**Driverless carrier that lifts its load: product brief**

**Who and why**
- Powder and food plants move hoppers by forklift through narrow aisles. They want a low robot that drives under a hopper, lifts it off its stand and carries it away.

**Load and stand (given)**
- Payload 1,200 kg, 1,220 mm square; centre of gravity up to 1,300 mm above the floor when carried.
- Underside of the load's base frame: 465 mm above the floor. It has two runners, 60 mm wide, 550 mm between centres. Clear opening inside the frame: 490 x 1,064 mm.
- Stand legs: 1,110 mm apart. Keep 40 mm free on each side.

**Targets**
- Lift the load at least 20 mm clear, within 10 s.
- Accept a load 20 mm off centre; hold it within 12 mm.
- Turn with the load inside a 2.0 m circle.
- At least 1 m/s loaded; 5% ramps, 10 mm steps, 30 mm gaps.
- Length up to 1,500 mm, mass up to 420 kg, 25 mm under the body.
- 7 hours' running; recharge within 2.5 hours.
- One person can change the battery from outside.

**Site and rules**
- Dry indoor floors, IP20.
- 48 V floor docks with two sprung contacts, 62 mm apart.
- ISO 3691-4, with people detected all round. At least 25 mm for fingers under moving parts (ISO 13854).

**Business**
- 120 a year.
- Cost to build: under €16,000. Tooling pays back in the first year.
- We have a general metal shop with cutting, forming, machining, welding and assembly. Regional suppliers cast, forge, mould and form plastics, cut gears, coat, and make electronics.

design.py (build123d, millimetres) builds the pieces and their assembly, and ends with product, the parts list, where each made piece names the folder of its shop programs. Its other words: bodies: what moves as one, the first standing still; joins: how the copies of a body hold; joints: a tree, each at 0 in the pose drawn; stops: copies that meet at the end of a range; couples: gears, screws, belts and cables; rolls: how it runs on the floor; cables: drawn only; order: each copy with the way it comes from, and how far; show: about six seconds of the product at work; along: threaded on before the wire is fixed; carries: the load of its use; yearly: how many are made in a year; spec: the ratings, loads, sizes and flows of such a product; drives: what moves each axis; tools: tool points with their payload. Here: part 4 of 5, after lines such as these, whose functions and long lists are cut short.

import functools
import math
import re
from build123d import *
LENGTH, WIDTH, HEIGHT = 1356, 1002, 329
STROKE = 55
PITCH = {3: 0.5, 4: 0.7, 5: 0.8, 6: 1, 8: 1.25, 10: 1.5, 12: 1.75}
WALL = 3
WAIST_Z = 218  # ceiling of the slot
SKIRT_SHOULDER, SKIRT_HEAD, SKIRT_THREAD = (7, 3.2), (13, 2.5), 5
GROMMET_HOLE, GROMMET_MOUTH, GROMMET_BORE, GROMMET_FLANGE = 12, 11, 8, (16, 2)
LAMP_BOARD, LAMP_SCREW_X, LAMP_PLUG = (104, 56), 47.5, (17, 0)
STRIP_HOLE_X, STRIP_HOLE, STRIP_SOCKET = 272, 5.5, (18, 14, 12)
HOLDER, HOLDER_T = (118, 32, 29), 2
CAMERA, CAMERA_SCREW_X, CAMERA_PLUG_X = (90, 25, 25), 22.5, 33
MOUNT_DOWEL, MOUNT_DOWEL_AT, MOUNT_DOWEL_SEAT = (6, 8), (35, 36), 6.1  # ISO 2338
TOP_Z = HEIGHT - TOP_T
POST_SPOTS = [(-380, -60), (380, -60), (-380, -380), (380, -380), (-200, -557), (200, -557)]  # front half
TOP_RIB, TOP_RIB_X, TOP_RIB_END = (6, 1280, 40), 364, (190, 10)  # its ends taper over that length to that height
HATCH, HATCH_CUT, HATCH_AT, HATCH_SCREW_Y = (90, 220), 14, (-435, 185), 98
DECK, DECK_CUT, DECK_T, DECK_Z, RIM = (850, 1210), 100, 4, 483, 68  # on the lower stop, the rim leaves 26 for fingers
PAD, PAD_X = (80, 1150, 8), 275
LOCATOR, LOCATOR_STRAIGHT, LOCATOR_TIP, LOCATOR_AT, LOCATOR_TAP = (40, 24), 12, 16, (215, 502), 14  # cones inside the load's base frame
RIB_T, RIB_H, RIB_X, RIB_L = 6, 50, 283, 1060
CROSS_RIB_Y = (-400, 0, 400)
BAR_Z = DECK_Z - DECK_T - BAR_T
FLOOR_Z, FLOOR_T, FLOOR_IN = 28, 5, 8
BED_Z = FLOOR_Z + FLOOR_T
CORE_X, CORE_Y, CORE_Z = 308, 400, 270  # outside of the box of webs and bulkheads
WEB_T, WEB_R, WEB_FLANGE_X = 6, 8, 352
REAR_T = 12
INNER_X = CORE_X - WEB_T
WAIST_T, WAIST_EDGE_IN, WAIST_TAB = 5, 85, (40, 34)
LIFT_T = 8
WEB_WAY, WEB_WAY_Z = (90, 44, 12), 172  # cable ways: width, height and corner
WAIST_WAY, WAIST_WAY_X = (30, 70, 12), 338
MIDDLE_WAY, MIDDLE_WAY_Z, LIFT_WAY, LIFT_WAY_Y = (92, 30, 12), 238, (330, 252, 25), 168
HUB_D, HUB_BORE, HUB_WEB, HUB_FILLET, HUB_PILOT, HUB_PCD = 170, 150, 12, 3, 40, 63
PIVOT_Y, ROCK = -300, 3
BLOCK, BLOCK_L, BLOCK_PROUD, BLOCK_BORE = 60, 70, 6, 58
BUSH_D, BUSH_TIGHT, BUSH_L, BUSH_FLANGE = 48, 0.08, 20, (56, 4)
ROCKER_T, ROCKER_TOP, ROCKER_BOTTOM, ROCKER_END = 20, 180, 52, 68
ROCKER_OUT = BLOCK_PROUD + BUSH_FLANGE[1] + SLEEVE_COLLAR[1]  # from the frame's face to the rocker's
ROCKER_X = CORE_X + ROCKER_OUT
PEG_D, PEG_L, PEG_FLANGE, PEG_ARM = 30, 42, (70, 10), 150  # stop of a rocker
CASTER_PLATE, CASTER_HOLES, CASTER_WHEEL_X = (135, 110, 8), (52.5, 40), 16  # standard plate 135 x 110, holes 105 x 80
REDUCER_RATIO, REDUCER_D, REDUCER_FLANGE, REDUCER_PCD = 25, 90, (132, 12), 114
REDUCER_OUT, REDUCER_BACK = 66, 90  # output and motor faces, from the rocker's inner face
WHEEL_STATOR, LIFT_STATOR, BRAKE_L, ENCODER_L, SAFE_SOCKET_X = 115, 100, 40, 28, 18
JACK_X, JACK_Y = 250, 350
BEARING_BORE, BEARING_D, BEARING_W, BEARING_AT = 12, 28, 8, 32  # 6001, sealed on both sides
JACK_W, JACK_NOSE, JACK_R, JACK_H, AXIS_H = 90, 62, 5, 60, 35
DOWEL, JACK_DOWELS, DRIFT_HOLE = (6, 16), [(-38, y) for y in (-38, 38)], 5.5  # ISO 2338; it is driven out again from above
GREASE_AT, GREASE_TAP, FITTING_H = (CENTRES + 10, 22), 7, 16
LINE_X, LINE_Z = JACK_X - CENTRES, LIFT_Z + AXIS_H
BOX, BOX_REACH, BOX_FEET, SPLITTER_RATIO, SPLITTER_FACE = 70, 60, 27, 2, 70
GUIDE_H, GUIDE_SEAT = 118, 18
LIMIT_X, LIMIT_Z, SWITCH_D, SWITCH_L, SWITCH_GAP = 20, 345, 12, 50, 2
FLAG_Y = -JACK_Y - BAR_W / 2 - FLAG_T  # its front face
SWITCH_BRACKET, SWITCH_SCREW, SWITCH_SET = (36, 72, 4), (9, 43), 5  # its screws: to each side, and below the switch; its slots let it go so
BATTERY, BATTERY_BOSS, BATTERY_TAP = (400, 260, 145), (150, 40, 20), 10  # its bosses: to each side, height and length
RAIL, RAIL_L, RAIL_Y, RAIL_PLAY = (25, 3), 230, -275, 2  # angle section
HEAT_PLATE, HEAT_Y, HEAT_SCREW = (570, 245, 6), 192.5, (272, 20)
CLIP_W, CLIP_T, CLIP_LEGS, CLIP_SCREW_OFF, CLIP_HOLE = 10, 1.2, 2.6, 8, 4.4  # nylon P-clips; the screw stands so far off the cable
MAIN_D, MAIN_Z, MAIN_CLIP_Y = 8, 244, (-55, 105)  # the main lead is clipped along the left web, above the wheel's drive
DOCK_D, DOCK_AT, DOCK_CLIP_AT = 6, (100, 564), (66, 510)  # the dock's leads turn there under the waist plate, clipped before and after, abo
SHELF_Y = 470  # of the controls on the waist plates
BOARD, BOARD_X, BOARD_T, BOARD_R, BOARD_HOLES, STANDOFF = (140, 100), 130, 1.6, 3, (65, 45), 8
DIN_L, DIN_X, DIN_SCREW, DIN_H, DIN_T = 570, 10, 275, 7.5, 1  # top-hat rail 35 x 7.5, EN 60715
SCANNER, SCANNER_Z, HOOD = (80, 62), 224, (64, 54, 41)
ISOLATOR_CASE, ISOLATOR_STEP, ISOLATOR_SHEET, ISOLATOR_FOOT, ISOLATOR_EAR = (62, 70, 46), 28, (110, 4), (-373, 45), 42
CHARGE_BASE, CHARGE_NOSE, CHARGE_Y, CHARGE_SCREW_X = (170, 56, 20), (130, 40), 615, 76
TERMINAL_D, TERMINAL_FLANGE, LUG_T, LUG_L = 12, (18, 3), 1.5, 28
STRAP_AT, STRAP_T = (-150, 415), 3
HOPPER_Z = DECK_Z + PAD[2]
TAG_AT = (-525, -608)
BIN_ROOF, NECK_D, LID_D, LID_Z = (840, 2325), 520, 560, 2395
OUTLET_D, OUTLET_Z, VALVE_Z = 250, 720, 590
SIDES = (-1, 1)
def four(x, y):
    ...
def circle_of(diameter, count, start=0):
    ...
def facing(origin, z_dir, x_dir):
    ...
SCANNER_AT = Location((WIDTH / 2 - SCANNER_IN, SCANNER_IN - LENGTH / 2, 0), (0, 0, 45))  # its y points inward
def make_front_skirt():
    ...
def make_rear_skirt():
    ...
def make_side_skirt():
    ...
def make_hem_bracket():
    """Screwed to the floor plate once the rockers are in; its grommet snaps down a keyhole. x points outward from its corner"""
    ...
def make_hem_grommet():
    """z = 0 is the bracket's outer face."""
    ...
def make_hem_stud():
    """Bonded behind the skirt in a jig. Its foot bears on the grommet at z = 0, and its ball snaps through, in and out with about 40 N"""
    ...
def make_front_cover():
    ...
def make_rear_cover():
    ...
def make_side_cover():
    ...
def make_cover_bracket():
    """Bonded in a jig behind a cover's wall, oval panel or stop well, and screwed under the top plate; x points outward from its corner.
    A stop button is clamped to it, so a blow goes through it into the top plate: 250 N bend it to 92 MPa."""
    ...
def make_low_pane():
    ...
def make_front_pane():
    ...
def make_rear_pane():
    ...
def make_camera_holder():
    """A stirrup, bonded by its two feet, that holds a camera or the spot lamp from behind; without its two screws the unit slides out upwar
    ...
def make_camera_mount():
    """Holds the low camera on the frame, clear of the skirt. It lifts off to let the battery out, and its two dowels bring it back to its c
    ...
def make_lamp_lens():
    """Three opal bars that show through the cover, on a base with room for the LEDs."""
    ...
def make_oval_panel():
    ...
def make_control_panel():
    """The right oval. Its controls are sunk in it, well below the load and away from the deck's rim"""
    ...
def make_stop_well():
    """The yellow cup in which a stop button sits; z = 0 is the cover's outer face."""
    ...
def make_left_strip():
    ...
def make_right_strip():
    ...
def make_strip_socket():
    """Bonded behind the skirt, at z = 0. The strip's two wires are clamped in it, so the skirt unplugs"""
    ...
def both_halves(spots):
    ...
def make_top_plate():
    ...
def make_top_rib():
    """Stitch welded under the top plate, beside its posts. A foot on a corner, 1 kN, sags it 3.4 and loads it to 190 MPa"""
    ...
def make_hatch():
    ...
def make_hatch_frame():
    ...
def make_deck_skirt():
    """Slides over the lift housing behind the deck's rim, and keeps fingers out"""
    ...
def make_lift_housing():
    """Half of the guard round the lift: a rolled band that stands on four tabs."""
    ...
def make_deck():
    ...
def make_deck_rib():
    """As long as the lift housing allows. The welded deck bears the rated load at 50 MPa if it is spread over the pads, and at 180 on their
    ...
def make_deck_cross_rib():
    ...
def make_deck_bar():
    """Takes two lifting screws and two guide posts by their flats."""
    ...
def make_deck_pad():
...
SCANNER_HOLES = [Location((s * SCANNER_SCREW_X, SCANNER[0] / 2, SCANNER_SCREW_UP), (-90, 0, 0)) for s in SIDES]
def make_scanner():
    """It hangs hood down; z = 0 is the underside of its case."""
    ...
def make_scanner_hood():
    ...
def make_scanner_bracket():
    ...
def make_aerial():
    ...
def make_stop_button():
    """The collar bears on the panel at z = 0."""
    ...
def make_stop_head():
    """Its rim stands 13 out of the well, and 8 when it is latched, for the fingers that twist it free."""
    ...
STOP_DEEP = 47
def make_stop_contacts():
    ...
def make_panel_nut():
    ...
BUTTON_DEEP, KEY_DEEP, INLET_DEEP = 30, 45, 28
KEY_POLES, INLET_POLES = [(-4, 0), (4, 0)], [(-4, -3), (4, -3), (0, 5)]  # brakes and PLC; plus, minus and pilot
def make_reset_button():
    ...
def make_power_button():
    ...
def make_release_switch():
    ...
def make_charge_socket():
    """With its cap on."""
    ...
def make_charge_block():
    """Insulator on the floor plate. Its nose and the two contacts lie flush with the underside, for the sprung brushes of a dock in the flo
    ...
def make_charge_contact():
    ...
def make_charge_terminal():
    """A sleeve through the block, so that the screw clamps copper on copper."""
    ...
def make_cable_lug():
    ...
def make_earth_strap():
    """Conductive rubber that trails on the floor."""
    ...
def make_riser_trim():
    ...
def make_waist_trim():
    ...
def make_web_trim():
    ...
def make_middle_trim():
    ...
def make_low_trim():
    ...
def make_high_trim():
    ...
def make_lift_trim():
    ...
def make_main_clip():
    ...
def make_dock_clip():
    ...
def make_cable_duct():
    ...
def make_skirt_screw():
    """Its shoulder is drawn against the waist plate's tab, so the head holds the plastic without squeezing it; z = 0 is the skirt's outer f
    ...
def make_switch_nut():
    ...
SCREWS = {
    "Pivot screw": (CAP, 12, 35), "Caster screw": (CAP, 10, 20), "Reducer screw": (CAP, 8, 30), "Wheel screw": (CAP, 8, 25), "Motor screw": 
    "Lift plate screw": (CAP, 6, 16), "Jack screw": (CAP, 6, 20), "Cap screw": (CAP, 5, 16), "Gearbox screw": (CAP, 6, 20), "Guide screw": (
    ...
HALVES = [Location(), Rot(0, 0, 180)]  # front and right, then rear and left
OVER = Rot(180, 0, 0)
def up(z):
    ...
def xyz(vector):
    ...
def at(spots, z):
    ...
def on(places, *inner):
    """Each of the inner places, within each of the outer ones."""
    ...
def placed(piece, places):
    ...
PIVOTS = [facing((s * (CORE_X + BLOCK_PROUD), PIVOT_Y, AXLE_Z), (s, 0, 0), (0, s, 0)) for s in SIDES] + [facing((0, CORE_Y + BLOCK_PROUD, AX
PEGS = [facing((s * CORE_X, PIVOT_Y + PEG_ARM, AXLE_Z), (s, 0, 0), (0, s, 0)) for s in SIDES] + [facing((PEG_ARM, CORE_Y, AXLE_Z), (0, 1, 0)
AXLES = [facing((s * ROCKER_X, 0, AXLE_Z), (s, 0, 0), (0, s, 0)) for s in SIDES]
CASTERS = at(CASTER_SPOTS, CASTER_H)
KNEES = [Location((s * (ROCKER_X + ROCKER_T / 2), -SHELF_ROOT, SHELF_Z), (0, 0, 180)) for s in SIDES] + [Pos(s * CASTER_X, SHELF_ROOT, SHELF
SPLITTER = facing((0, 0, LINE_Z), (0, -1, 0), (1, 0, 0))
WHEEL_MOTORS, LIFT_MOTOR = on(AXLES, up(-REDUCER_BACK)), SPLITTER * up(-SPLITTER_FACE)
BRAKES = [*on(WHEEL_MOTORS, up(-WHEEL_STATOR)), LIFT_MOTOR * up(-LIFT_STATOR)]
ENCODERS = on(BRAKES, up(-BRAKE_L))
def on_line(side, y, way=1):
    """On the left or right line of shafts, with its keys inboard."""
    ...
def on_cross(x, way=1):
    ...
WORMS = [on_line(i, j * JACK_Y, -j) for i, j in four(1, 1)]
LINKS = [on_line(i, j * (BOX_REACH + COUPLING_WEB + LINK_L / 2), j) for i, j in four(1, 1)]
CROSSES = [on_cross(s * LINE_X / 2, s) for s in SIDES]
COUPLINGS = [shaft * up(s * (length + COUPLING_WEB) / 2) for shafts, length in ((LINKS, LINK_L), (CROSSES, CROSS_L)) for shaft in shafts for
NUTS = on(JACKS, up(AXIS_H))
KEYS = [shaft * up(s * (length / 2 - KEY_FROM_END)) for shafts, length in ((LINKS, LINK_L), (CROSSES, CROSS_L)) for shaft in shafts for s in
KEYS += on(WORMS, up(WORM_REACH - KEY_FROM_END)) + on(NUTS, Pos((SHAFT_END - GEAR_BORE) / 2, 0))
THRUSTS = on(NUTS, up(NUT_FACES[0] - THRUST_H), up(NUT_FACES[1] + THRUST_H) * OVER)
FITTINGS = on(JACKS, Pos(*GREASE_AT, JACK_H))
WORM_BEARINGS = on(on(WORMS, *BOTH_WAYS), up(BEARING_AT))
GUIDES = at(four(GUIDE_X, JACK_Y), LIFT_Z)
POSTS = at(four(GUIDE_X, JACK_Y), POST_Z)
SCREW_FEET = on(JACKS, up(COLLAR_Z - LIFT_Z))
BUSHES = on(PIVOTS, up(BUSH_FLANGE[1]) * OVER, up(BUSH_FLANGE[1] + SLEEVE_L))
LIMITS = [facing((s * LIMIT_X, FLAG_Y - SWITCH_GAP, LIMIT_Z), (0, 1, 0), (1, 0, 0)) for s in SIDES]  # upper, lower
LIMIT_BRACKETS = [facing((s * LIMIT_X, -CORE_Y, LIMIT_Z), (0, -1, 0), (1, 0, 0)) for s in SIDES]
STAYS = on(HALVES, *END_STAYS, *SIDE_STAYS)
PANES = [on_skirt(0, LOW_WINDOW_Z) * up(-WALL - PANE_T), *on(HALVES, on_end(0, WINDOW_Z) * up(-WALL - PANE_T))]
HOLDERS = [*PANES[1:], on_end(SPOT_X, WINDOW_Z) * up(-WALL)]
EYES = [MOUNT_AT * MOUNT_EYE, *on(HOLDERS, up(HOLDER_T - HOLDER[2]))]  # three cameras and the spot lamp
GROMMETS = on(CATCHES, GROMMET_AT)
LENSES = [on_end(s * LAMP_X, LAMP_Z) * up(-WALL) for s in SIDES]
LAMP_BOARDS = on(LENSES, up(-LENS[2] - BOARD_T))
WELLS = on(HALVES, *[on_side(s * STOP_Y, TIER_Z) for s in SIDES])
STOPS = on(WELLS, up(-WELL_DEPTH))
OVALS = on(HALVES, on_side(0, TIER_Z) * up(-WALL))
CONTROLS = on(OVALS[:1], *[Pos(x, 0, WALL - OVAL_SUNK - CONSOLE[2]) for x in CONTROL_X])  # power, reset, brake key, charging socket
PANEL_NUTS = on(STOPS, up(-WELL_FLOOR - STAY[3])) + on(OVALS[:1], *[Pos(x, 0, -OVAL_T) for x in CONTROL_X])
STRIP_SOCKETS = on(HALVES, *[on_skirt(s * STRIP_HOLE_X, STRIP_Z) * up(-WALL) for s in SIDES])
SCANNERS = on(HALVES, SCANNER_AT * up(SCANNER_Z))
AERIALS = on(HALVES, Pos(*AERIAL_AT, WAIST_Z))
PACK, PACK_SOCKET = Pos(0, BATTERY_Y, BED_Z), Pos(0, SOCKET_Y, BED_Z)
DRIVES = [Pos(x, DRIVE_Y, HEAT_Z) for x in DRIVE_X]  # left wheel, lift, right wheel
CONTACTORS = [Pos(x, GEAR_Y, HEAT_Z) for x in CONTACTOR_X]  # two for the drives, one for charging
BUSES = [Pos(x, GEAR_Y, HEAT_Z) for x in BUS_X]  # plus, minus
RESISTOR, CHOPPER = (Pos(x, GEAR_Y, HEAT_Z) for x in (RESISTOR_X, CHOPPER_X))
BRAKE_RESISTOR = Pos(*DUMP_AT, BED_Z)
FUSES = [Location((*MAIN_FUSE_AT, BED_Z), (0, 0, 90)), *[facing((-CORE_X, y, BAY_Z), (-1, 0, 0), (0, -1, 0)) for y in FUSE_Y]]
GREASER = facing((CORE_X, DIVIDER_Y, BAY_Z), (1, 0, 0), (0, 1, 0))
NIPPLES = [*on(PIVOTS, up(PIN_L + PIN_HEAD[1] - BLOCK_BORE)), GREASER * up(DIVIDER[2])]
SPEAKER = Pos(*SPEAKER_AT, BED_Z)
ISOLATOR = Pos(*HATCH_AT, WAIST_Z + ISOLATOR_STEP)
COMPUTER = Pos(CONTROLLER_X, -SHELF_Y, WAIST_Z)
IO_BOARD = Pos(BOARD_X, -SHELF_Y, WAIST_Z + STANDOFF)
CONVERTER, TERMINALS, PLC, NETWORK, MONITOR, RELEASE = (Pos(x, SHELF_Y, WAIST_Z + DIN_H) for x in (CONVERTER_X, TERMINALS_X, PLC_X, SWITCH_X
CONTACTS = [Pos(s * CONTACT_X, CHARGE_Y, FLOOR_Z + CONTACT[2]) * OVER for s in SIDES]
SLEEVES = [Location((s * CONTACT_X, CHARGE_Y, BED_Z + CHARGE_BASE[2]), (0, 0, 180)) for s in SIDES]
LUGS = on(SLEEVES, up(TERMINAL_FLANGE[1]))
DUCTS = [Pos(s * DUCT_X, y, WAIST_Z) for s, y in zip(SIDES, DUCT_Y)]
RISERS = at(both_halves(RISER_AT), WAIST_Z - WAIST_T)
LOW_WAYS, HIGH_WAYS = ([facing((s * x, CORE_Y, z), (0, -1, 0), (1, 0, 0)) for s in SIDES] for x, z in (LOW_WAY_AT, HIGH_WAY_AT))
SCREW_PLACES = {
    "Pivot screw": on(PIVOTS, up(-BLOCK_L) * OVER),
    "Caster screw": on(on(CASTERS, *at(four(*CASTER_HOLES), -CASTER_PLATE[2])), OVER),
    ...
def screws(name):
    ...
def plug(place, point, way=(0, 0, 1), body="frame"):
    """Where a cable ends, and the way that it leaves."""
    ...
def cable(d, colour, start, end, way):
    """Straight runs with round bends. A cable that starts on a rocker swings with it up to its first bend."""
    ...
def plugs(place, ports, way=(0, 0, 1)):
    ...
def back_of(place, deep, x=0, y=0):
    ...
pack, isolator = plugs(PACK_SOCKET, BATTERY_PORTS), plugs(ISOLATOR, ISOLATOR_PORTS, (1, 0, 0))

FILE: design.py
fuse, charge_fuse, control_fuse, socket_fuse = (plugs(place, ports) for place, ports in zip(FUSES, (FUSE_PORTS, CHARGE_FUSE_PORTS, SMALL_PORTS, FUSE_PORTS)))
precharge, chopper, dump, speaker = plugs(RESISTOR, SMALL_PORTS), plugs(CHOPPER, CHOPPER_PORTS), plugs(BRAKE_RESISTOR, DUMP_PORTS), plugs(SPEAKER, SPEAKER_PORTS)
monitor, release, divider = plugs(MONITOR, MONITOR_PORTS), plugs(RELEASE, RELEASE_PORTS), plugs(GREASER, DIVIDER_PORTS)
k1, k2, k3 = (plugs(place, CONTACTOR_PORTS) for place in CONTACTORS)
plus, minus = (plugs(place, BUS_PORTS) for place in BUSES)
left, lift, right = (plugs(place, DRIVE_PORTS) for place in DRIVES)
converter, terminals, plc, network = plugs(CONVERTER, CONVERTER_PORTS), plugs(TERMINALS, TERMINAL_PORTS), plugs(PLC, PLC_PORTS), plugs(NETWORK, SWITCH_PORTS)
computer, board = plugs(COMPUTER, CONTROLLER_PORTS), plugs(IO_BOARD, {name: (x, y, BOARD_T) for name, (x, y) in BOARD_PLUGS.items()})
scanners = [plugs(place, SCANNER_PORTS, (0, 1, 0)) for place in SCANNERS]
motors = [[plug(place, point, (0, 1, 0), body) for point in (*motor_sockets(stator), safe_socket(stator))]
          for place, stator, body in zip([*WHEEL_MOTORS, LIFT_MOTOR], (WHEEL_STATOR, WHEEL_STATOR, LIFT_STATOR), ("left rocker", "right rocker", "frame"))]
lugs = [plug(place, (0, LUG_L, 3), (0, 1, 0)) for place in LUGS]
eyes = [back_of(place, HOLDER_T + 2, CAMERA_PLUG_X) for place in EYES]
stops = [back_of(place, STOP_DEEP) for place in STOPS]
power, reset = (back_of(place, BUTTON_DEEP) for place in CONTROLS[:2])
brake_key = [back_of(CONTROLS[2], KEY_DEEP, *pole) for pole in KEY_POLES]
inlet = [back_of(CONTROLS[3], INLET_DEEP, *pole) for pole in INLET_POLES]
fittings = [plug(place, (0, 0, FITTING_H)) for place in FITTINGS]
limits = [back_of(place, SWITCH_L) for place in LIMITS]
lamps = [back_of(place, 0, LAMP_PLUG[0]) for place in LAMP_BOARDS]
strips = [back_of(place, STRIP_SOCKET[2]) for place in STRIP_SOCKETS]
aerials = [plug(Pos(place.position), (0, -10, 8), (0, -1, 0)) for place in AERIALS]
MAIN_WAY = f"z{MAIN_Z} x{MAIN_D / 2 + CLIP_T - INNER_X} y{MAIN_CLIP_Y[1] + CLIP_W}"
DOCK_WAYS = [f"y{DOCK_AT[1]} z{WAIST_Z - WAIST_T - CLIP_T - DOCK_D / 2} x{s * DOCK_AT[0]} y470 y412z190" for s in SIDES]

CABLES = [
    # 48 V
    cable(8, "red", pack["plus"], fuse["in"], "z132 xy z"),
    cable(8, "black", pack["minus"], minus[1], "z132 y x z"),
    cable(MAIN_D, "red", fuse["out"], isolator["in"], f"{MAIN_WAY} x-286y z170 x-344 z x"),
    cable(8, "red", isolator["out"], k1["in"], "x-344 z184 x y z"),
    cable(8, "red", k1["out"], k2["in"], "z148 y196 x y z"),
    cable(8, "red", k2["out"], plus[1], "z140 xy z"),
    cable(6, "red", plus[4], left["plus"], "z108 x-292 z152 y x z"),
    cable(6, "red", plus[5], lift["plus"], "z108 y200 x0 y156 x z176 y z"),
    cable(6, "red", plus[3], right["plus"], "z132 y184 x y z"),
    cable(6, "black", minus[2], left["minus"], "z140 y184 x y z"),
    cable(6, "black", minus[4], lift["minus"], "z124 x y z"),
    cable(6, "black", minus[5], right["minus"], "z112 x y z"),
    cable(3, "red", k1["out tap"], precharge["out"], "z124 y172 z100 y x z"),
    cable(3, "red", precharge["in"], plus[2], "z132 x y z"),
    cable(4, "red", k1["in tap"], control_fuse["in"], "z132 x-292 z100 y160 x-360 y z x"),
    cable(4, "red", control_fuse["out"], converter["plus"], "x-384 y180 x-344 z244 x-312 y x-268 z296 x z"),
    cable(4, "black", minus[0], converter["minus"], "z124 x-44 z236 x-92 y520 x z296 y z"),
    # braking resistor
    cable(5, "red", plus[0], chopper["plus"], "z104 y64 x y z"),
    cable(5, "black", minus[6], chopper["minus"], "z104 y64 x y z"),
    cable(5, "red", chopper["out"], dump["in"], "z100 y220 x y z"),
    cable(5, "red", chopper["back"], dump["out"], "z108 y300 x y z"),
    # charging
    cable(DOCK_D, "red", lugs[1], k3["out"], f"{DOCK_WAYS[1]} y200 z140 y x z"),
    cable(DOCK_D, "black", lugs[0], minus[3], f"{DOCK_WAYS[0]} y352 x y z"),
    cable(6, "red", k3["in"], charge_fuse["out"], "z160 y x-376 z x"),
    cable(6, "red", charge_fuse["in"], isolator["out tap"], "x-392 z100 yz140 x-340 z x"),
    cable(5, "red", socket_fuse["in"], charge_fuse["in tap"], "x-376 yz x"),
    cable(5, "red", inlet[0], socket_fuse["out"], "x412 y184 z312 y100 z244 y408 x-44 y324 z x-372 y x"),
    cable(5, "black", inlet[1], minus[7], "x432 y192 z312 y92 x396 z236 y532 x y376 z116 y z"),
    # motors, brakes and encoders
    cable(11, "orange", motors[0][0], left["motor"], "z208 x-268 y x z"),
    cable(11, "orange", motors[1][0], right["motor"], "z232 x288 y x z"),
    cable(10, "orange", motors[2][0], lift["motor"], "z404 x72 z264 x y z"),
    cable(5, "black", motors[0][1], left["brake"], "z192 y x z"),
    cable(5, "black", motors[1][1], right["brake"], "z176 y192 x z120 y z"),
    cable(5, "black", motors[2][1], lift["brake"], "z388 x60 z268 x y z"),
    cable(6, "green", motors[0][2], left["encoder"], "z180 y x z"),
    cable(6, "green", motors[1][2], right["encoder"], "z212 y184 x y z"),
    cable(6, "green", motors[2][2], lift["encoder"], "z392 y280 z256 x y z"),
    cable(6, "green", motors[0][3], monitor["left"], "z212 y244 z308 x y z"),
    cable(6, "green", motors[1][3], monitor["right"], "z184 y280 z300 y484 x y z"),
    cable(4, "grey", release["left"], left["release"], "z300 y496 x-96 z244 y x z"),
    cable(4, "grey", release["right"], right["release"], "z300 y404 x160 y264 z108 y x z"),
    cable(4, "grey", brake_key[0], release["key"], "x416 y-20 z240 y536 x340 z296 y x z"),
    # CAN
    cable(5, "purple", computer["io"], board["can in"], "z284 x y z"),
    cable(5, "purple", board["can out"], right["bus out"], "z284 x40 z244 y x z"),
    cable(5, "purple", right["bus in"], lift["bus out"], "z108 x z"),
    cable(5, "purple", lift["bus in"], left["bus out"], "z108 x z"),
    cable(5, "purple", left["bus in"], pack["can"], "z140 y176 x y z"),
    # stop circuit
    cable(5, "yellow", plc["drive 1"], left["safety"], "z304 x-92 z252 y x z"),
    cable(5, "yellow", plc["drive 2"], lift["safety"], "z300 x64 z252 y380 x z136 y z"),
    cable(5, "yellow", plc["drive 3"], right["safety"], "z300 y288 z260 x y240 z108 y z"),
    cable(4, "yellow", plc["K1"], k1["coil"], "z296 y288 z260 x y z"),
    cable(4, "yellow", plc["K2"], k2["coil"], "z296 y288 z128 x y z"),
    cable(4, "yellow", plc["K3"], k3["coil"], "z296 y288 z252 x y z"),
    cable(5, "yellow", monitor["plc"], plc["monitor"], "z300 y544 x y z"),
    cable(5, "yellow", stops[0], plc["stop 1"], "x400 y-252 z314 y-344 z260 x316 y544 x z300 y z"),
    cable(5, "yellow", stops[1], plc["stop 2"], "x400 y252 z314 y412 z268 x z308 y z"),
    cable(5, "yellow", stops[2], plc["stop 3"], "x-400 y252 z314 y352 z264 y x-320 z304 x z"),
    cable(5, "yellow", stops[3], plc["stop 4"], "x-400 y-252 z314 y-344 z272 x-360 y412 x-68 z316 y x z"),
    cable(4, "yellow", reset, plc["reset"], "x416 y-136 z240 y-48 x356 z272 y408 x z304 y z"),
    cable(4, "yellow", brake_key[1], plc["key"], "x404 y-12 z248 y56 z280 y88 z228 y420 x z308 y z"),
    cable(4, "yellow", inlet[2], plc["pilot"], "x380 y188 z308 y116 z264 x412 y x348 z308 x z"),
    cable(4, "yellow", limits[0], plc["upper"], "y-456 z236 y380 x-84 y420 z308 y x z"),
    cable(4, "yellow", limits[1], plc["lower"], "y-456 z232 x y280 z312 y z"),
    cable(6, "yellow", scanners[0]["safety"], plc["scanner 1"], "x380y-576 x344 z316 y-516 z236 y436 z316 y512 x y z"),
    cable(6, "yellow", scanners[1]["safety"], plc["scanner 2"], "x-380y576 x-348 z316 x y z"),
    # 24 V
    cable(4, "grey", power, pack["switch"], "x432 y-188 z308 y-100 z268 x360 y-412 x192 z236 x y z"),
    cable(6, "grey", converter["out"], terminals["in"], "z316 x z"),
    cable(5, "grey", terminals["plc"], plc["supply"], "z316 x z"),
    cable(5, "grey", terminals["switch"], network["supply"], "z308 y540 x y z"),
    cable(5, "grey", terminals["controller"], computer["supply"], "z316 x-324 z232 y-468 x-216 y z288 x z"),
    cable(5, "grey", terminals["io"], board["supply"], "z316 y496 x-332 y432 z228 y-480 x-216 z276 x y z"),
    cable(4, "grey", terminals["release"], release["supply"], "z296 x-104 y572 x y z"),
    # Ethernet, USB and aerials
    cable(5, "blue", plc["network"], network["plc"], "z308 x y z"),
    cable(5, "blue", computer["network"], network["controller"], "z284 y-476 x104 z236 x336 y z316 x z"),
    cable(5, "blue", scanners[0]["network"], network["scanner 1"], "x400y-556 x328 y-464 z236 y z308 x z"),
    cable(5, "blue", scanners[1]["network"], network["scanner 2"], "x-400y556 y512 x-336 z308 x-124 y548 x y z"),
    cable(4, "black", eyes[0], computer["low camera"], "y-588 z204 x-252 y-544 z284 x y z"),
    cable(4, "black", eyes[1], computer["front camera"], "y-612 x112 z316 x y z"),
    cable(4, "black", eyes[2], computer["rear camera"], "y616 x80 z228 x-320 y x-224 z296 x z"),
    cable(3, "black", aerials[0], computer["aerial 1"], "y-356 x-340 y z280 x z"),
    cable(3, "black", aerials[1], computer["aerial 2"], "y76 z252 x336 y-432 z280 y-408 x y z"),
    # lamps and speaker
    cable(4, "grey", speaker["in"], computer["speaker"], "z228 y-196 x32 y z280 x z"),
    cable(4, "grey", lamps[0], board["lamp 1"], "y-632 z244 x-432 y-600 x y z"),
    cable(4, "grey", lamps[1], board["lamp 2"], "y-632 z244 x280 y-600 x356 y-568 x y z"),
    cable(4, "grey", eyes[3], board["spot"], "y-612 x-192 z252 x y z"),
    cable(4, "grey", strips[0], board["strip 1"], "y-640 z160 x-244 z80 x-212 z172 x-244 y-540 z260 x y z"),
    cable(4, "grey", strips[1], board["strip 2"], "y-640 z160 x244 z80 x212 z172 x244 y-540 z244 y x z"),
    cable(4, "grey", strips[2], board["strip 3"], "y640 z160 x244 z80 x212 z172 x260 y524 z252 x312 y x z"),
    cable(4, "grey", strips[3], board["strip 4"], "y640 z160 x-244 z80 x-212 z172 x-260 y524 z260 x-316 y-408 x y z"),
    # grease hoses
    cable(4, "white", fittings[0], divider[0], "z368 y-296 x152 y196 z184 x368 z y x"),
    cable(4, "white", fittings[1], divider[2], "z368 x160 y204 z156 x364 z y x"),
    cable(4, "white", fittings[2], divider[1], "z368 y212 x156 z156 x376 z y x"),
    cable(4, "white", fittings[3], divider[3], "z368 x160 y220 z156 x364 y z x"),
]

if __name__ == "__main__":
    assembly = Compound(children=[
        # frame
        up(FLOOR_Z) * make_floor_plate(),  # Floor plate-1
        *placed(make_web(), HALVES),  # Web
        Pos(0, -CORE_Y) * make_front_bulkhead(),  # Front bulkhead-1
        Pos(0, MIDDLE_Y) * make_middle_bulkhead(),  # Middle bulkhead-1
        Pos(0, CORE_Y - REAR_T) * make_rear_bulkhead(),  # Rear bulkhead-1
        *placed(make_pivot_block(), PIVOTS),  # Pivot block
        *placed(make_pivot_gusset(), [Pos(s * (BLOCK + WEB_T) / 2, CORE_Y - REAR_T, BED_Z) for s in SIDES]),  # Pivot gusset
        *placed(make_battery_rail(), [facing((s * (BATTERY[0] / 2 + RAIL_PLAY), RAIL_Y, BED_Z), (0, -s, 0), (s, 0, 0)) for s in SIDES]),  # Battery rail
        Pos(0, -CORE_Y) * make_battery_door(),  # Battery door-1
        *placed(make_waist_plate(), on(HALVES, up(WAIST_Z))),  # Waist plate
        *placed(make_top_post(), at(both_halves(POST_SPOTS), WAIST_Z)),  # Top post
        # running gear
        *placed(make_side_rocker(), [Pos(s * (ROCKER_X + ROCKER_T / 2), 0) for s in SIDES]),  # Side rocker
        Pos(0, CORE_Y + ROCKER_OUT) * make_cross_rocker(),  # Cross rocker-1
        *placed(make_caster_shelf(), CASTERS),  # Caster shelf
        *placed(make_shelf_knee(), KNEES),  # Shelf knee
        *placed(make_rocker_sleeve(), on(PIVOTS, up(BUSH_FLANGE[1]))),  # Rocker sleeve
        *placed(make_bush(), BUSHES),  # Bush
        *placed(make_pivot_pin(), on(PIVOTS, up(-BLOCK_BORE))),  # Pivot pin
        *placed(make_rocker_stop(), PEGS),  # Rocker stop
        *placed(make_stop_buffer(), on(PEGS, up(PEG_FLANGE[1]))),  # Stop buffer
        *placed(make_caster_plate(), CASTERS),  # Caster plate
        *placed(make_caster_fork(), CASTERS),  # Caster fork
        *placed(make_caster_wheel(), on(CASTERS, *[CASTER_AXLE * Pos(s * CASTER_WHEEL_X, 0) * Rot(0, 90, 0) for s in SIDES])),  # Caster wheel
        *placed(make_reducer(), AXLES),  # Reducer
        *placed(make_reducer_bearing(), on(AXLES, *map(up, REDUCER_BEARING_Z))),  # Reducer bearing
        *placed(make_reducer_output(), AXLES),  # Reducer output
        *placed(make_reducer_input(), AXLES),  # Reducer input
        *placed(make_wheel_motor(), WHEEL_MOTORS),  # Wheel motor
        *placed(make_wheel_rotor(), WHEEL_MOTORS),  # Wheel rotor
        *placed(make_brake(), BRAKES[:2]),  # Wheel brake
        *placed(make_wheel_encoder(), ENCODERS[:2]),  # Wheel encoder
        *placed(make_wheel_hub(), on(AXLES, up(REDUCER_OUT))),  # Wheel hub
        *placed(make_tyre(), on(AXLES, up(REDUCER_OUT + HUB_FACE))),  # Tyre
        # lift
        up(CORE_Z) * make_lift_plate(),  # Lift plate-1
        LIFT_MOTOR * make_lift_motor(),  # Lift motor-1
        LIFT_MOTOR * make_lift_rotor(),  # Lift rotor-1
        BRAKES[2] * make_brake(),  # Lift brake-1
        ENCODERS[2] * make_lift_encoder(),  # Lift encoder-1
        SPLITTER * make_splitter(),  # Splitter-1
        SPLITTER * make_splitter_input(),  # Splitter input-1
        on_cross(0) * make_splitter_output(),  # Splitter output-1
        *placed(make_bevel_box(), [facing((s * LINE_X, 0, LINE_Z), (s, 0, 0), (0, 1, 0)) for s in SIDES]),  # Bevel box
        *placed(make_bevel_input(), [on_cross(s * LINE_X, s) for s in SIDES]),  # Bevel input
        *placed(make_bevel_output(), [on_line(s, 0, -1) for s in SIDES]),  # Bevel output
        *placed(make_cross_shaft(), CROSSES),  # Cross shaft
        *placed(make_link_shaft(), LINKS),  # Link shaft
        *placed(make_coupling(), COUPLINGS),  # Coupling
        *placed(make_key(), KEYS),  # Key
        *placed(make_jack_housing(), JACKS),  # Jack housing
        *placed(make_jack_cap(), on(JACKS, up(JACK_H))),  # Jack cap
        *placed(make_worm(), WORMS),  # Worm
        *placed(make_worm_wheel(), NUTS),  # Worm wheel
        *placed(make_lifting_nut(), NUTS),  # Lifting nut
        *placed(make_lifting_screw(), SCREW_FEET),  # Lifting screw
        *placed(make_thrust_washer(), THRUSTS),  # Thrust washer
        *placed(make_thrust_race(), THRUSTS),  # Thrust race
        *placed(make_bearing_inner(), WORM_BEARINGS),  # Bearing inner
        *placed(make_bearing_outer(), WORM_BEARINGS),  # Bearing outer
        *placed(make_circlip(), on(WORM_BEARINGS, up(BEARING_W))),  # Circlip
        *placed(make_dowel(*DOWEL), DOWELS),  # Jack dowel
        *placed(make_hose_fitting(), FITTINGS),  # Hose fitting
        GREASER * make_grease_divider(),  # Grease divider-1
        *placed(make_grease_nipple(), NIPPLES),  # Grease nipple
        *placed(make_guide_housing(), GUIDES),  # Guide housing
        *placed(make_guide_bush(), on(GUIDES, up(GUIDE_H))),  # Guide bush
        *placed(make_guide_post(), POSTS),  # Guide post
        *placed(make_stop_collar(), SCREW_FEET),  # Stop collar
        *placed(make_switch_bracket(), LIMIT_BRACKETS),  # Switch bracket
        *placed(make_limit_switch(), LIMITS),  # Limit switch
        *placed(make_switch_nut(), on(LIMIT_BRACKETS, up(SWITCH_BRACKET[2]))),  # Switch nut
        # deck
        up(DECK_Z) * make_deck(),  # Deck-1
        *placed(make_deck_rib(), [Pos(s * (RIB_X + RIB_T / 2), 0, DECK_Z - DECK_T) for s in SIDES]),  # Deck rib
        *placed(make_deck_cross_rib(), [Pos(0, y, DECK_Z - DECK_T) for y in CROSS_RIB_Y]),  # Deck cross rib
        *placed(make_deck_bar(), [Pos(0, s * JACK_Y, BAR_Z) for s in SIDES]),  # Deck bar
        *placed(make_deck_skirt(), on(HALVES, up(DECK_Z - DECK_T))),  # Deck skirt
        *placed(make_deck_pad(), on(HALVES, Pos(PAD_X, 0, DECK_Z))),  # Deck pad
        Pos(0, FLAG_Y, LIMIT_Z) * make_limit_flag(),  # Limit flag-1
        *placed(make_load_locator(), at(four(*LOCATOR_AT), DECK_Z)),  # Load locator
        # covers
        make_front_skirt(),  # Front skirt-1
        HALVES[1] * make_rear_skirt(),  # Rear skirt-1
        *placed(make_side_skirt(), HALVES),  # Side skirt
        *placed(make_hem_bracket(), CATCHES),  # Hem bracket
        *placed(make_hem_grommet(), GROMMETS),  # Hem grommet
        *placed(make_hem_stud(), on(GROMMETS, up(GROMMET_FLANGE[1]))),  # Hem stud
        make_front_cover(),  # Front cover-1
        HALVES[1] * make_rear_cover(),  # Rear cover-1
        *placed(make_side_cover(), HALVES),  # Side cover
        *placed(make_cover_bracket(), STAYS),  # Cover bracket
        PANES[0] * make_low_pane(),  # Low pane-1
        PANES[1] * make_front_pane(),  # Front pane-1
        PANES[2] * make_rear_pane(),  # Rear pane-1
        *placed(make_camera_holder(), HOLDERS),  # Camera holder
        MOUNT_AT * make_camera_mount(),  # Camera mount-1
        *placed(make_dowel(*MOUNT_DOWEL), FLOOR_DOWELS),  # Mount dowel
        *placed(make_lamp_lens(), LENSES),  # Lamp lens
        OVALS[0] * make_control_panel(),  # Control panel-1
        OVALS[1] * make_oval_panel(),  # Oval panel-1
        *placed(make_stop_well(), WELLS),  # Stop well
        *placed(make_left_strip(), HALVES),  # Left strip
        *placed(make_right_strip(), HALVES),  # Right strip
        *placed(make_strip_socket(), STRIP_SOCKETS),  # Strip socket
        up(HEIGHT) * make_top_plate(),  # Top plate-1
        *placed(make_top_rib(), [Pos(s * TOP_RIB_X, 0, TOP_Z) for s in SIDES]),  # Top rib
        Pos(*HATCH_AT, HEIGHT) * make_hatch(),  # Hatch-1
        Pos(*HATCH_AT, TOP_Z) * make_hatch_frame(),  # Hatch frame-1
        *placed(make_lift_housing(), on(HALVES, up(HEIGHT))),  # Lift housing
        # electrics
        PACK * make_battery(),  # Battery-1
        PACK_SOCKET * make_battery_socket(),  # Battery socket-1
        Pos(0, HEAT_Y, BED_Z) * make_heat_plate(),  # Heat plate-1
        *placed(make_servo_drive(), DRIVES),  # Servo drive
        *placed(make_contactor(), CONTACTORS),  # Contactor
        *placed(make_bus_block(), BUSES),  # Bus block
        FUSES[0] * make_fuse(),  # Fuse-1
        FUSES[1] * make_charge_fuse(),  # Charge fuse-1
        FUSES[2] * make_control_fuse(),  # Control fuse-1
        FUSES[3] * make_socket_fuse(),  # Socket fuse-1
        CHOPPER * make_brake_chopper(),  # Brake chopper-1
        BRAKE_RESISTOR * make_brake_resistor(),  # Brake resistor-1
        RESISTOR * make_resistor(),  # Precharge resistor-1
        SPEAKER * make_speaker(),  # Speaker-1
        Pos(ISOLATOR_FOOT[0], HATCH_AT[1], WAIST_Z) * make_isolator_bracket(),  # Isolator bracket-1
        ISOLATOR * make_isolator(),  # Isolator-1
        ISOLATOR * up(ISOLATOR_CASE[2]) * make_isolator_knob(),  # Isolator knob-1
        COMPUTER * make_controller(),  # Controller-1
        *placed(make_standoff(), at(BOARD_SPOTS, WAIST_Z)),  # Standoff
        IO_BOARD * make_io_board(),  # IO board-1
        Pos(DIN_X, SHELF_Y, WAIST_Z) * make_din_rail(),  # DIN rail-1
        CONVERTER * make_converter(),  # Converter-1

        TERMINALS * make_terminals(),  # Terminals-1
        PLC * make_safety_plc(),  # Safety PLC-1
        NETWORK * make_network_switch(),  # Network switch-1
        MONITOR * make_speed_monitor(),  # Speed monitor-1
        RELEASE * make_release_battery(),  # Release battery-1
        *placed(make_scanner_bracket(), on(HALVES, SCANNER_AT * Pos(0, SCANNER[0] / 2, WAIST_Z))),  # Scanner bracket
        *placed(make_scanner(), SCANNERS),  # Scanner
        *placed(make_scanner_hood(), SCANNERS),  # Scanner hood
        *placed(make_camera(), EYES[:3]),  # Camera
        EYES[3] * make_spot_lamp(),  # Spot lamp-1
        *placed(make_lamp_board(), LAMP_BOARDS),  # Lamp board
        *placed(make_aerial(), AERIALS),  # Aerial
        *placed(make_stop_button(), STOPS),  # Stop button
        *placed(make_stop_head(), STOPS),  # Stop head
        *placed(make_stop_contacts(), STOPS),  # Stop contacts
        CONTROLS[0] * make_power_button(),  # Power button-1
        CONTROLS[1] * make_reset_button(),  # Reset button-1
        CONTROLS[2] * make_release_switch(),  # Release switch-1
        CONTROLS[3] * make_charge_socket(),  # Charge socket-1
        *placed(make_panel_nut(), PANEL_NUTS),  # Panel nut
        Pos(0, CHARGE_Y, BED_Z) * make_charge_block(),  # Charge block-1
        *placed(make_charge_contact(), CONTACTS),  # Charge contact
        *placed(make_charge_terminal(), SLEEVES),  # Charge terminal
        *placed(make_cable_lug(), LUGS),  # Cable lug
        Pos(*STRAP_AT, BED_Z) * make_earth_strap(),  # Earth strap-1
        *placed(make_cable_duct(), DUCTS),  # Cable duct
        *placed(make_main_clip(), MAIN_CLIPS),  # Main clip
        *placed(make_dock_clip(), DOCK_CLIPS),  # Dock clip
        *placed(make_riser_trim(), RISERS),  # Riser trim
        Pos(-WAIST_WAY_X, HATCH_AT[1], WAIST_Z - WAIST_T) * make_waist_trim(),  # Waist trim-1
        *placed(make_web_trim(), [facing((s * CORE_X, HATCH_AT[1], WEB_WAY_Z), (-s, 0, 0), (0, 1, 0)) for s in SIDES]),  # Web trim
        *placed(make_middle_trim(), [facing((0, y + t, MIDDLE_WAY_Z), (0, -1, 0), (1, 0, 0)) for y, t in BULKHEAD_FACES[:2]]),  # Middle trim
        *placed(make_low_trim(), LOW_WAYS),  # Low trim
        *placed(make_high_trim(), HIGH_WAYS),  # High trim
        Pos(0, LIFT_WAY_Y, CORE_Z) * make_lift_trim(),  # Lift trim-1
        # the load
        make_hopper_frame(),  # Hopper frame-1
        make_hopper_bin(),  # Hopper bin-1
        up(LID_Z) * make_hopper_lid(),  # Hopper lid-1
        up(OUTLET_Z) * make_hopper_valve(),  # Hopper valve-1
        Pos(*TAG_AT, HOPPER_Z) * make_hopper_tag(),  # Hopper tag-1
        # screws
        *screws("Pivot screw"),  # Pivot screw
        *screws("Caster screw"),  # Caster screw
        *screws("Reducer screw"),  # Reducer screw
        *screws("Wheel screw"),  # Wheel screw
        *screws("Motor screw"),  # Motor screw
        *screws("Lift plate screw"),  # Lift plate screw
        *screws("Jack screw"),  # Jack screw
        *screws("Cap screw"),  # Cap screw
        *screws("Gearbox screw"),  # Gearbox screw
        *screws("Guide screw"),  # Guide screw
        *screws("Collar screw"),  # Collar screw
        *screws("Deck screw"),  # Deck screw
        *screws("Switch screw"),  # Switch screw
        *screws("Scanner screw"),  # Scanner screw
        *screws("Top screw"),  # Top screw
        *screws("Hatch screw"),  # Hatch screw
        *screws("Housing screw"),  # Housing screw
        *placed(make_skirt_screw(), SCREW_PLACES["Skirt screw"]),  # Skirt screw
        *screws("Cover screw"),  # Cover screw
        *screws("Battery screw"),  # Battery screw
        *screws("Socket screw"),  # Socket screw
        *screws("Tray screw"),  # Tray screw
        *screws("Unit screw"),  # Unit screw
        *screws("Speaker screw"),  # Speaker screw
        *screws("Controller screw"),  # Controller screw
        *screws("Isolator screw"),  # Isolator screw
        *screws("Foot screw"),  # Foot screw
        *screws("Rail screw"),  # Rail screw
        *screws("Strap screw"),  # Strap screw
        *screws("Board screw"),  # Board screw
        *screws("Lamp screw"),  # Lamp screw
        *screws("Camera screw"),  # Camera screw
        *screws("Block screw"),  # Block screw
        *screws("Contact screw"),  # Contact screw
        *screws("Door screw"),  # Door screw
        *screws("Resistor screw"),  # Resistor screw
        *screws("Fuse screw"),  # Fuse screw
        *screws("Divider screw"),  # Divider screw
        *screws("Bracket screw"),  # Bracket screw
        *screws("Mount screw"),  # Mount screw
        *screws("Low camera screw"),  # Low camera screw
        *screws("Locator screw"),  # Locator screw
        *screws("Clip screw"),  # Clip screw
    ])

# ---------------------------------------------------------------- the product

RED, NAVY, GREY, BLACK = "#c8281e paint", "#14163c paint", "grey paint", "#1c1c1e paint"
S235, S355, DC01, C45, CRMO = "mild steel S235", "structural steel S355", "steel DC01", "steel C45", "alloy steel 42CrMo4"
ALU, BRONZE = "aluminium 6061-T6", "phosphor bronze"
MADE = {
    **dict.fromkeys(("Battery rail", "Waist plate", "Top post"), (S235, BLACK)),
    **dict.fromkeys(("Floor plate", "Web", "Front bulkhead", "Middle bulkhead", "Rear bulkhead", "Pivot block", "Pivot gusset"), (S355, BLACK)),
    **dict.fromkeys(("Side rocker", "Cross rocker", "Caster shelf", "Shelf knee", "Rocker sleeve", "Lift plate"), (S355, BLACK)),
    **dict.fromkeys(("Deck", "Deck rib", "Deck cross rib", "Deck bar"), (S355, NAVY)),
    **dict.fromkeys(("Front skirt", "Rear skirt", "Side skirt", "Front cover", "Rear cover", "Side cover", "Oval panel", "Control panel"), ("ABS", RED)),
    **dict.fromkeys(("Low pane", "Front pane", "Rear pane"), ("acrylic", "#14163c smoked clear")),
    **dict.fromkeys(("Top plate", "Hatch", "Hatch frame"), (S355, GREY)),
    **dict.fromkeys(("Switch bracket", "Isolator bracket", "Scanner bracket", "Stop collar"), (S235, "zinc steel")),
    **dict.fromkeys(("Jack housing", "Jack cap", "Guide housing", "Heat plate", "Wheel hub"), (ALU, "aluminium")),
    **dict.fromkeys(("Link shaft", "Cross shaft"), (C45, "blackened steel")),
    **dict.fromkeys(("Pivot pin", "Guide post", "Lifting screw"), (CRMO, "steel")),
    **dict.fromkeys(("Bush", "Lifting nut"), (BRONZE, "bronze")),
    "IO board": ("FR4", "green plastic"), "Lamp board": ("FR4", "white plastic"),
    "Lift housing": (DC01, NAVY), "Deck skirt": (DC01, NAVY), "Deck pad": ("rubber NBR", "black rubber"), "Tyre": ("rubber", "#8a4a1c rubber"),
    "Camera holder": ("aluminium 5052-H32", "aluminium"), "Lamp lens": ("acrylic", "white plastic"), "Stop well": ("ABS", "yellow plastic"),
    "Charge block": ("acetal (POM)", "black plastic"), "Charge contact": ("copper", "nickel"), "Charge terminal": ("copper", "nickel"),
    "Rocker stop": (S355, BLACK), "Battery door": (S355, BLACK), "Cover bracket": (S235, "zinc steel"),
    "Top rib": (S355, GREY), "Limit flag": (S355, NAVY), **dict.fromkeys(("Load locator", "Camera mount", "Hem bracket"), (S235, "zinc steel")),
}


def bought(name, finish, grams, *threads, **more):
    return {"bought": name, "finish": finish, "grams": grams, **({"threads": [t for group in threads for t in group]} if threads else {}), **more}


def thread(size, depth, places, male=False, pitch=None):
    """Threads that run down from each place."""
    return [{"male": male, "d": size, "pitch": pitch or PITCH[size], "from": xyz(p.position), "to": xyz((p * up(-depth)).position)} for p in places]


def motor_threads(face):
    return thread(6, TAP_DEPTH, on(at(MOTOR_SCREWS, -face), OVER))


PANEL_THREAD = thread(22, 16, [Location()], male=True, pitch=1.5)
CUBE_THREADS = thread(6, TAP_DEPTH, CUBE_FEET)
EYE_THREADS = thread(3, 6, [Pos(s * CAMERA_SCREW_X, 0) * OVER for s in SIDES])
A_CASTER = "twin-wheel swivel caster, 100 mm polyurethane, plate 135 x 110, 500 kg"
A_REDUCER = "planetary wheel reducer 25:1, two stages, 200 N m, taper roller bearings for 8 kN, lip seal"
A_WHEEL_MOTOR = "servo motor 48 V 1050 W, 3.4 N m, 3000 rpm, 80 mm flange, with 24 V spring brake 3.2 N m and two-channel safety encoder"
A_LIFT_MOTOR = "servo motor 48 V 750 W, 2.4 N m, 3000 rpm, 80 mm flange, with 24 V spring brake 4 N m and multi-turn encoder"
A_SPLITTER = "bevel gearbox 2:1, 70 mm cube, through shaft, 80 mm servo flange"
A_BEVEL_BOX = "bevel gearbox 1:1, 70 mm cube, through shaft"
A_WORM_SET = "worm gear set 20:1, centres 40, module 1.5: hardened and ground worm shaft, throated bronze wheel, 30 N m"
A_THRUST = "51108 thrust bearing with pressed steel cage, 25.5 kN"
A_STOP = "emergency stop button 22 mm, 40 mm head, twist release, 2 NC, for panels to 6"
A_SCANNER = "safety laser scanner 270 degrees, 24 V 4 W"
AN_ISOLATOR = "battery isolator switch 48 V 150 A"
A_HOPPER = "stainless powder hopper in its frame"
BOUGHT = {
    "Caster plate": bought(A_CASTER, "zinc steel", 1200), "Caster fork": bought(A_CASTER, "zinc steel", 850), "Caster wheel": bought(A_CASTER, "#8a4a1c plastic", 600, material="TPU"),
    "Reducer": bought(A_REDUCER, "blackened steel", 3600, thread(8, REDUCER_FLANGE[1], at(circle_of(REDUCER_PCD, 6), 0)), motor_threads(REDUCER_BACK)),
    "Reducer bearing": bought(A_REDUCER, "steel", 250),
    "Reducer output": bought(A_REDUCER, "steel", 2300, thread(8, 15, at(circle_of(HUB_PCD, 6), REDUCER_OUT))),
    "Reducer input": bought(A_REDUCER, "steel", 200),
    "Wheel motor": bought(A_WHEEL_MOTOR, "black paint", 2400), "Wheel rotor": bought(A_WHEEL_MOTOR, "steel", 1200),
    "Lift motor": bought(A_LIFT_MOTOR, "black paint", 2000), "Lift rotor": bought(A_LIFT_MOTOR, "steel", 1000),
    "Wheel brake": bought(A_WHEEL_MOTOR, "black paint", 700), "Wheel encoder": bought(A_WHEEL_MOTOR, "black plastic", 150),
    "Lift brake": bought(A_LIFT_MOTOR, "black paint", 700), "Lift encoder": bought(A_LIFT_MOTOR, "black plastic", 150),
    "Splitter": bought(A_SPLITTER, "aluminium", 1000, CUBE_THREADS, motor_threads(SPLITTER_FACE)),
    "Splitter input": bought(A_SPLITTER, "steel", 230), "Splitter output": bought(A_SPLITTER, "steel", 190),
    "Bevel box": bought(A_BEVEL_BOX, "aluminium", 700, CUBE_THREADS), "Bevel input": bought(A_BEVEL_BOX, "steel", 100), "Bevel output": bought(A_BEVEL_BOX, "steel", 190),
    "Coupling": bought("jaw coupling size 14, 30 x 50, 13 between the shafts, 12 mm keyed bores with set screws, 12.5 N m", "aluminium", 75),
    "Stop buffer": bought("polyurethane bush 30 x 50 x 32, 90 Shore A", "#8a4a1c rubber", 48, material="rubber"),
    "Worm": bought(A_WORM_SET, "ground steel", 157, material="case-hardening steel 16MnCr5"), "Worm wheel": bought(A_WORM_SET, "bronze", 202, material=BRONZE),
    "Guide bush": bought("flanged sintered bush 30 x 38 x 20, flange 46 x 4", "bronze", 70, material="sintered bronze SINT-A50, oil-soaked"),
    **{name: {"bought": f"ISO2338 {d}x{length}"} for name, (d, length) in (("Jack dowel", DOWEL), ("Mount dowel", MOUNT_DOWEL))},
    "Hose fitting": bought("push-in fitting M6 for 4 mm grease hose", "nickel", 7, thread(6, 5, [Location()], male=True)),
    "Grease divider": bought("progressive grease divider, four outlets for 4 mm hose", "aluminium", 260, thread(6, GREASE_TAP, [up(DIVIDER[2])])),
    "Key": bought("parallel key DIN 6885 A 4 x 4 x 16", "steel", 2, material=C45),
    "Thrust washer": bought(A_THRUST, "ground steel", 44), "Thrust race": bought(A_THRUST, "ground steel", 76),
    "Bearing inner": {"bought": "BEARING 6001"}, "Bearing outer": {"bought": "BEARING 6001"},
    "Circlip": bought("bore circlip DIN 472 28 x 1.2, groove 29.4 x 1.3", "blackened steel", 2, material="spring steel", flexible=True),
    "Grease nipple": bought("grease nipple DIN 71412 A M6", "zinc steel", 4, thread(6, 5, [Location()], male=True)),
    "Limit switch": bought("inductive proximity switch M12 x 1, 4 mm, 24 V", "nickel", 25, thread(SWITCH_D, SWITCH_L - 8, [Location()], male=True, pitch=1)),
    "Switch nut": {"bought": "ISO4035 M12x1"},
    "Left strip": bought("LED strip 24 V 3 W in silicone, self-adhesive", "#d8483c plastic", 12), "Right strip": bought("LED strip 24 V 3 W in silicone, self-adhesive", "#d8483c plastic", 12),
    "Strip socket": bought("two-pole keyed socket 24 V 2 A with wire clamps, self-adhesive", "grey plastic", 4),
    "Hem grommet": bought("rubber grommet for a 12 mm hole, 12 x 8, 3 mm panel", "black rubber", 1, material="rubber", flexible=True),
    "Hem stud": bought("ball stud for an 8 mm grommet, on a 24 x 24 foot for bonding", "black plastic", 3, material="ABS"),
    "Skirt screw": bought("low-head shoulder screw M5, shoulder 7 x 3.2, head 13, with nylon locking patch", "stainless steel", 4, thread(5, SKIRT_THREAD, [up(-WALL)], male=True)),
    "Battery": bought("lithium iron phosphate battery 48 V 54 Ah, 100 A, 160 A for 10 s, in a steel case, with protection circuit, thermistors, main switch and CAN", "#30343a paint", 21500,
                      thread(6, BATTERY_TAP, BATTERY_BOSSES)),
    "Battery socket": bought("blind-mating drawer connector 150 A, two poles and signals, shrouded", "black plastic", 220),
    "Servo drive": bought("servo drive 48 V, 30 A rated, 70 A peak, CANopen, safe stop 1 and safe torque off, brake output with release input", "black paint", 620),
    "Brake chopper": bought("brake chopper 48 V, 30 A, switching at 58 V", "black paint", 150),
    "Brake resistor": bought("aluminium-clad braking resistor 2 ohm 200 W with thermal cut-out", "aluminium", 450),
    "Contactor": bought("DC contactor 48 V 150 A, coil 24 V 4 W", "black plastic", 350),
    "Bus block": bought("distribution block 150 A, eight ways, shrouded", "grey plastic", 160),
    "Fuse": bought("bolt-down fuse 100 A 58 V in a covered holder", "black plastic", 90),
    "Charge fuse": bought("bolt-down fuse 40 A 58 V in a covered holder", "black plastic", 90),
    "Socket fuse": bought("bolt-down fuse 30 A 58 V in a covered holder", "black plastic", 90),
    "Control fuse": bought("fuse 10 A 58 V in a covered holder", "black plastic", 50),
    "Precharge resistor": bought("aluminium-clad resistor 47 ohm 25 W", "aluminium", 80),
    "Speaker": bought("speaker 8 ohm 5 W in its case, with grille", "black plastic", 180),
    "Isolator": bought(AN_ISOLATOR, "black plastic", 260), "Isolator knob": bought(AN_ISOLATOR, "red plastic", 30),
    "Controller": bought("fanless computer module 24 V 25 W with Wi-Fi, CAN and inertial unit", "#30343a paint", 1100),
    "Standoff": bought("hexagon standoff M3 x 8, male and female", "brass", 2, thread(3, 6, [Location()], male=True), thread(3, 6, [up(STANDOFF)])),
    "DIN rail": bought("top-hat rail 35 x 7.5, EN 60715", "zinc steel", 150),
    "Converter": bought("DC converter 48 V to 24 V 240 W, for top-hat rail", "aluminium", 650),
    "Terminals": bought("fused terminal block 24 V, five ways, for top-hat rail", "grey plastic", 180),
    "Safety PLC": bought("safety PLC 24 V 6 W, 20 inputs, 8 outputs, for top-hat rail", "yellow plastic", 450),
    "Speed monitor": bought("safe speed and direction module for the safety PLC, 24 V 3 W, two encoders, for top-hat rail", "yellow plastic", 200),
    "Release battery": bought("buffer battery 24 V 1.2 Ah with charger, protection circuit and two fused outputs, for top-hat rail", "#30343a paint", 600),
    "Network switch": bought("Ethernet switch 24 V 3 W, five ports, for top-hat rail", "#30343a paint", 260),
    "Scanner": bought(A_SCANNER, "black plastic", 550, thread(5, 9, SCANNER_HOLES)), "Scanner hood": bought(A_SCANNER, "black plastic", 120),
    "Camera": bought("stereo depth camera, USB 5 V 2 W", "#30343a paint", 75, EYE_THREADS),
    "Spot lamp": bought("blue LED warning spot lamp 24 V 4 W", "#3c50ff plastic", 80, EYE_THREADS),
    "Aerial": bought("dual-band Wi-Fi aerial, M8 stud", "black plastic", 25, thread(8, WAIST_T, [Location()], male=True)),
    "Stop button": bought(A_STOP, "black plastic", 14, thread(22, 13, [Location()], male=True, pitch=1.5)),
    "Stop head": bought(A_STOP, "red plastic", 14), "Stop contacts": bought(A_STOP, "grey plastic", 28),
    "Reset button": bought("flush push button 22 mm, 24 V, 1 NO", "stainless steel", 30, PANEL_THREAD),
    "Power button": bought("flush push button 22 mm, lit, 24 V, 1 NO", "stainless steel", 30, PANEL_THREAD),
    "Release switch": bought("key switch 22 mm, 24 V 3 A, 1 NO and 1 NC", "nickel", 60, PANEL_THREAD),
    "Charge socket": bought("panel socket 22 mm, two shrouded poles, 60 V 30 A, and a pilot contact that the plug opens, with cap", "black plastic", 35, PANEL_THREAD),
    "Panel nut": bought("fixing ring M22 x 1.5", "grey plastic", 4, thread(22, 6, [Location()], pitch=1.5)),
    "Cable lug": bought("crimp ring terminal 10 mm2, M6", "tin", 5, material="copper"),
    "Earth strap": bought("antistatic strap, conductive rubber", "black rubber", 8, material="rubber"),
    "Cable duct": bought("slotted cable duct 40 x 30 with lid, self-adhesive", "grey plastic", 150, material="PVC"),
    **{name: bought(f"nylon P-clip {d} mm, 10 wide, M4, black", "black plastic", 0.7, material="PA6") for name, d in (("Main clip", MAIN_D), ("Dock clip", DOCK_D))},
    "Riser trim": bought("open grommet for a 36 hole in 5 plate", "black rubber", 4, material="rubber"),
    **{f"{name} trim": bought(f"edge trim for {sheet} plate, cut to length", "black rubber", grams, material="rubber")
       for name, sheet, grams in (("Waist", WAIST_T, 6), ("Web", WEB_T, 9), ("Middle", WEB_T, 8), ("Low", REAR_T, 13), ("High", REAR_T, 11), ("Lift", LIFT_T, 45))},
    **{name: bought(A_HOPPER, "stainless steel", grams, prop=True) for name, grams in (("Hopper frame", 95000), ("Hopper bin", 130000), ("Hopper lid", 6000), ("Hopper valve", 18000))},
    "Hopper tag": bought(A_HOPPER, "white paint", 200, prop=True),
    **{name: {"bought": f"{standard} M{size}x{length}"} for name, (standard, size, length) in SCREWS.items()},
}


def some(name, count, batch=0):
    """The names of so many copies: the first lot of that size, or a later one."""
    return [f"{name}-{batch * count + k + 1}" for k in range(count)]


def each(number, *names):
    return [f"{name}-{number}" for name in names]


def every(name):
    return some(name, len(SCREW_PLACES[name]))


def join(kind, copy, *others):
    return [[copy, other, kind] for other in others]


def heading(place):
    return Plane(place).z_dir


def hinge(name, carrier, place, axis=None, **more):
    return {"name": name, "type": "hinge", "on": carrier, "moves": name, "at": xyz(place.position), "axis": xyz(axis or heading(place)), **more}


def put(copies, way=(0, 0, 1), travel=400, **more):
    return {"put": [copies] if isinstance(copies, str) else copies, "from": xyz(way), "travel": travel, **more}


def along(copies, place, travel=200, **more):
    """It comes down the z of that place."""
    return put(copies, heading(place), travel, **more)


def drive_in(name, count=None, batch=0, travel=60):
    """Screws that all lie the same way."""
    count = count or len(SCREW_PLACES[name])
    return along(some(name, count, batch), SCREW_PLACES[name][batch * count], travel)


def group(name, first, *steps):
    return {"group": name, "steps": [{"put": [first] if isinstance(first, str) else first}, *steps]}


X, Y, Z, DOWN = (1, 0, 0), (0, 1, 0), (0, 0, 1), (0, 0, -1)
HANDS = ("left", "right")
ROCKERS = ("left rocker", "right rocker", "cross rocker")
CASTER_ON = (*ROCKERS, ROCKERS[2])
ARMS = ("Side rocker-1", "Side rocker-2", "Cross rocker-1")
DECK_PIECES = ["Deck-1", *some("Deck rib", 2), *some("Deck cross rib", 3), *some("Deck bar", 2), "Limit flag-1", *some("Deck skirt", 2), *some("Deck pad", 2)]
HOPPER = each(1, "Hopper frame", "Hopper bin", "Hopper lid", "Hopper valve", "Hopper tag")
COVERS = ("Front cover-1", "Rear cover-1")
OVAL_NAMES = each(1, "Control panel", "Oval panel")
CONTROL_NAMES = each(1, "Power button", "Reset button", "Release switch", "Charge socket")
SKIRTS = ("Front skirt-1", "Side skirt-1", "Rear skirt-1", "Side skirt-2")
PANE_NAMES = each(1, "Low pane", "Front pane", "Rear pane")
BRACKETS = [some("Cover bracket", len(STAYS) // 2, k) for k in range(2)]
# Each trim's plate, and the way that it comes from
TRIMS = {**{f"Riser trim-{k + 1}": (f"Waist plate-{k // 2 + 1}", Z) for k in range(4)}, "Waist trim-1": ("Waist plate-2", Z), "Web trim-1": ("Web-2", X),
         "Web trim-2": ("Web-1", (-1, 0, 0)), "Middle trim-1": ("Front bulkhead-1", Y), "Middle trim-2": ("Middle bulkhead-1", Y),
         **{trim: ("Rear bulkhead-1", (0, -1, 0)) for trim in some("Low trim", 2) + some("High trim", 2)}, "Lift trim-1": ("Lift plate-1", Z)}

BODIES = {"frame": ["Floor plate-1"]}
JOINTS, COUPLES, JOINS = [], [], []
# The drives speed up at 0.5 m/s2 and brake at 1, the spring brakes at 1.25, and up to a grip of 0.6 the tyres slide before it tips.
# If it is run into something, it nods onto the rockers' buffers, with its nose 8 above the floor.
for k, rocker in enumerate(ROCKERS):
    BODIES[rocker] = [ARMS[k], f"Rocker sleeve-{k + 1}", *some("Bush", 2, k)]
    JOINTS.append(hinge(rocker, "frame", PIVOTS[k], Y if k == 2 else X, range=[-ROCK, ROCK]))
    JOINS += join("glue", f"Rocker stop-{k + 1}", f"Stop buffer-{k + 1}")
    JOINS += join("weld", f"Rocker sleeve-{k + 1}", ARMS[k]) + join("press", f"Rocker sleeve-{k + 1}", *some("Bush", 2, k))
for k, rocker in enumerate(CASTER_ON):
    n = k + 1
    BODIES[rocker] += [*each(n, "Caster shelf", "Shelf knee", "Caster plate"), *some("Caster screw", 4, k)]
    BODIES[f"swivel {n}"], BODIES[f"caster {n}"] = [f"Caster fork-{n}"], some("Caster wheel", 2, k)
    JOINTS += [hinge(f"swivel {n}", rocker, CASTERS[k]), hinge(f"caster {n}", f"swivel {n}", CASTERS[k] * CASTER_AXLE, X)]
    JOINS += join("weld", ARMS[min(k, 2)], *each(n, "Caster shelf", "Shelf knee")) + join("weld", *each(n, "Caster shelf", "Shelf knee"))
for k, hand in enumerate(HANDS):
    n, rocker = k + 1, ROCKERS[k]
    BODIES[rocker] += [*each(n, "Reducer", "Wheel motor", "Wheel brake", "Wheel encoder"), *some("Reducer bearing", 2, k), *some("Reducer screw", 6, k), *some("Motor screw", 4, k)]
    BODIES[f"{hand} wheel"] = [*each(n, "Reducer output", "Wheel hub", "Tyre"), *some("Wheel screw", 6, k)]
    BODIES[f"{hand} rotor"] = each(n, "Wheel rotor", "Reducer input")
    JOINTS += [hinge(f"{hand} wheel", rocker, AXLES[k], X), hinge(f"{hand} rotor", rocker, AXLES[k], X)]
    COUPLES.append({"follows": f"{hand} rotor", "drive": f"{hand} wheel", "ratio": REDUCER_RATIO, "between": each(n, "Reducer input", "Reducer output"), "unit": True})
    JOINS += join("overmould", f"Tyre-{n}", f"Wheel hub-{n}")

BODIES["deck"] = [*DECK_PIECES, *every("Deck screw"), *every("Collar screw"), *some("Lifting screw", 4), *some("Guide post", 4), *some("Stop collar", 4), *some("Load locator", 4), *every("Locator screw"), *HOPPER]
# All four jacks are keyed to the one motor. They are levelled once: with the link shafts' hubs slid back, each worm is turned by hand until its collar lands, and half a turn of a hub is 0.15.
# The drive limits the motor to 2.3 N m going up, and to 1.1 going down or past the stroke, so a blocked corner stalls all four; under the rated load its worm wheel then takes 29 N m.
JOINTS.append({"name": "lift", "type": "slide", "on": "frame", "moves": "deck", "at": [0, 0, DECK_Z], "axis": Z, "range": [-STROKE, 0]})
for k, hand in enumerate(HANDS):
    BODIES[f"{hand} line"] = [f"Bevel output-{k + 1}"]
    JOINTS.append(hinge(f"{hand} line", "frame", on_line(SIDES[k], 0)))
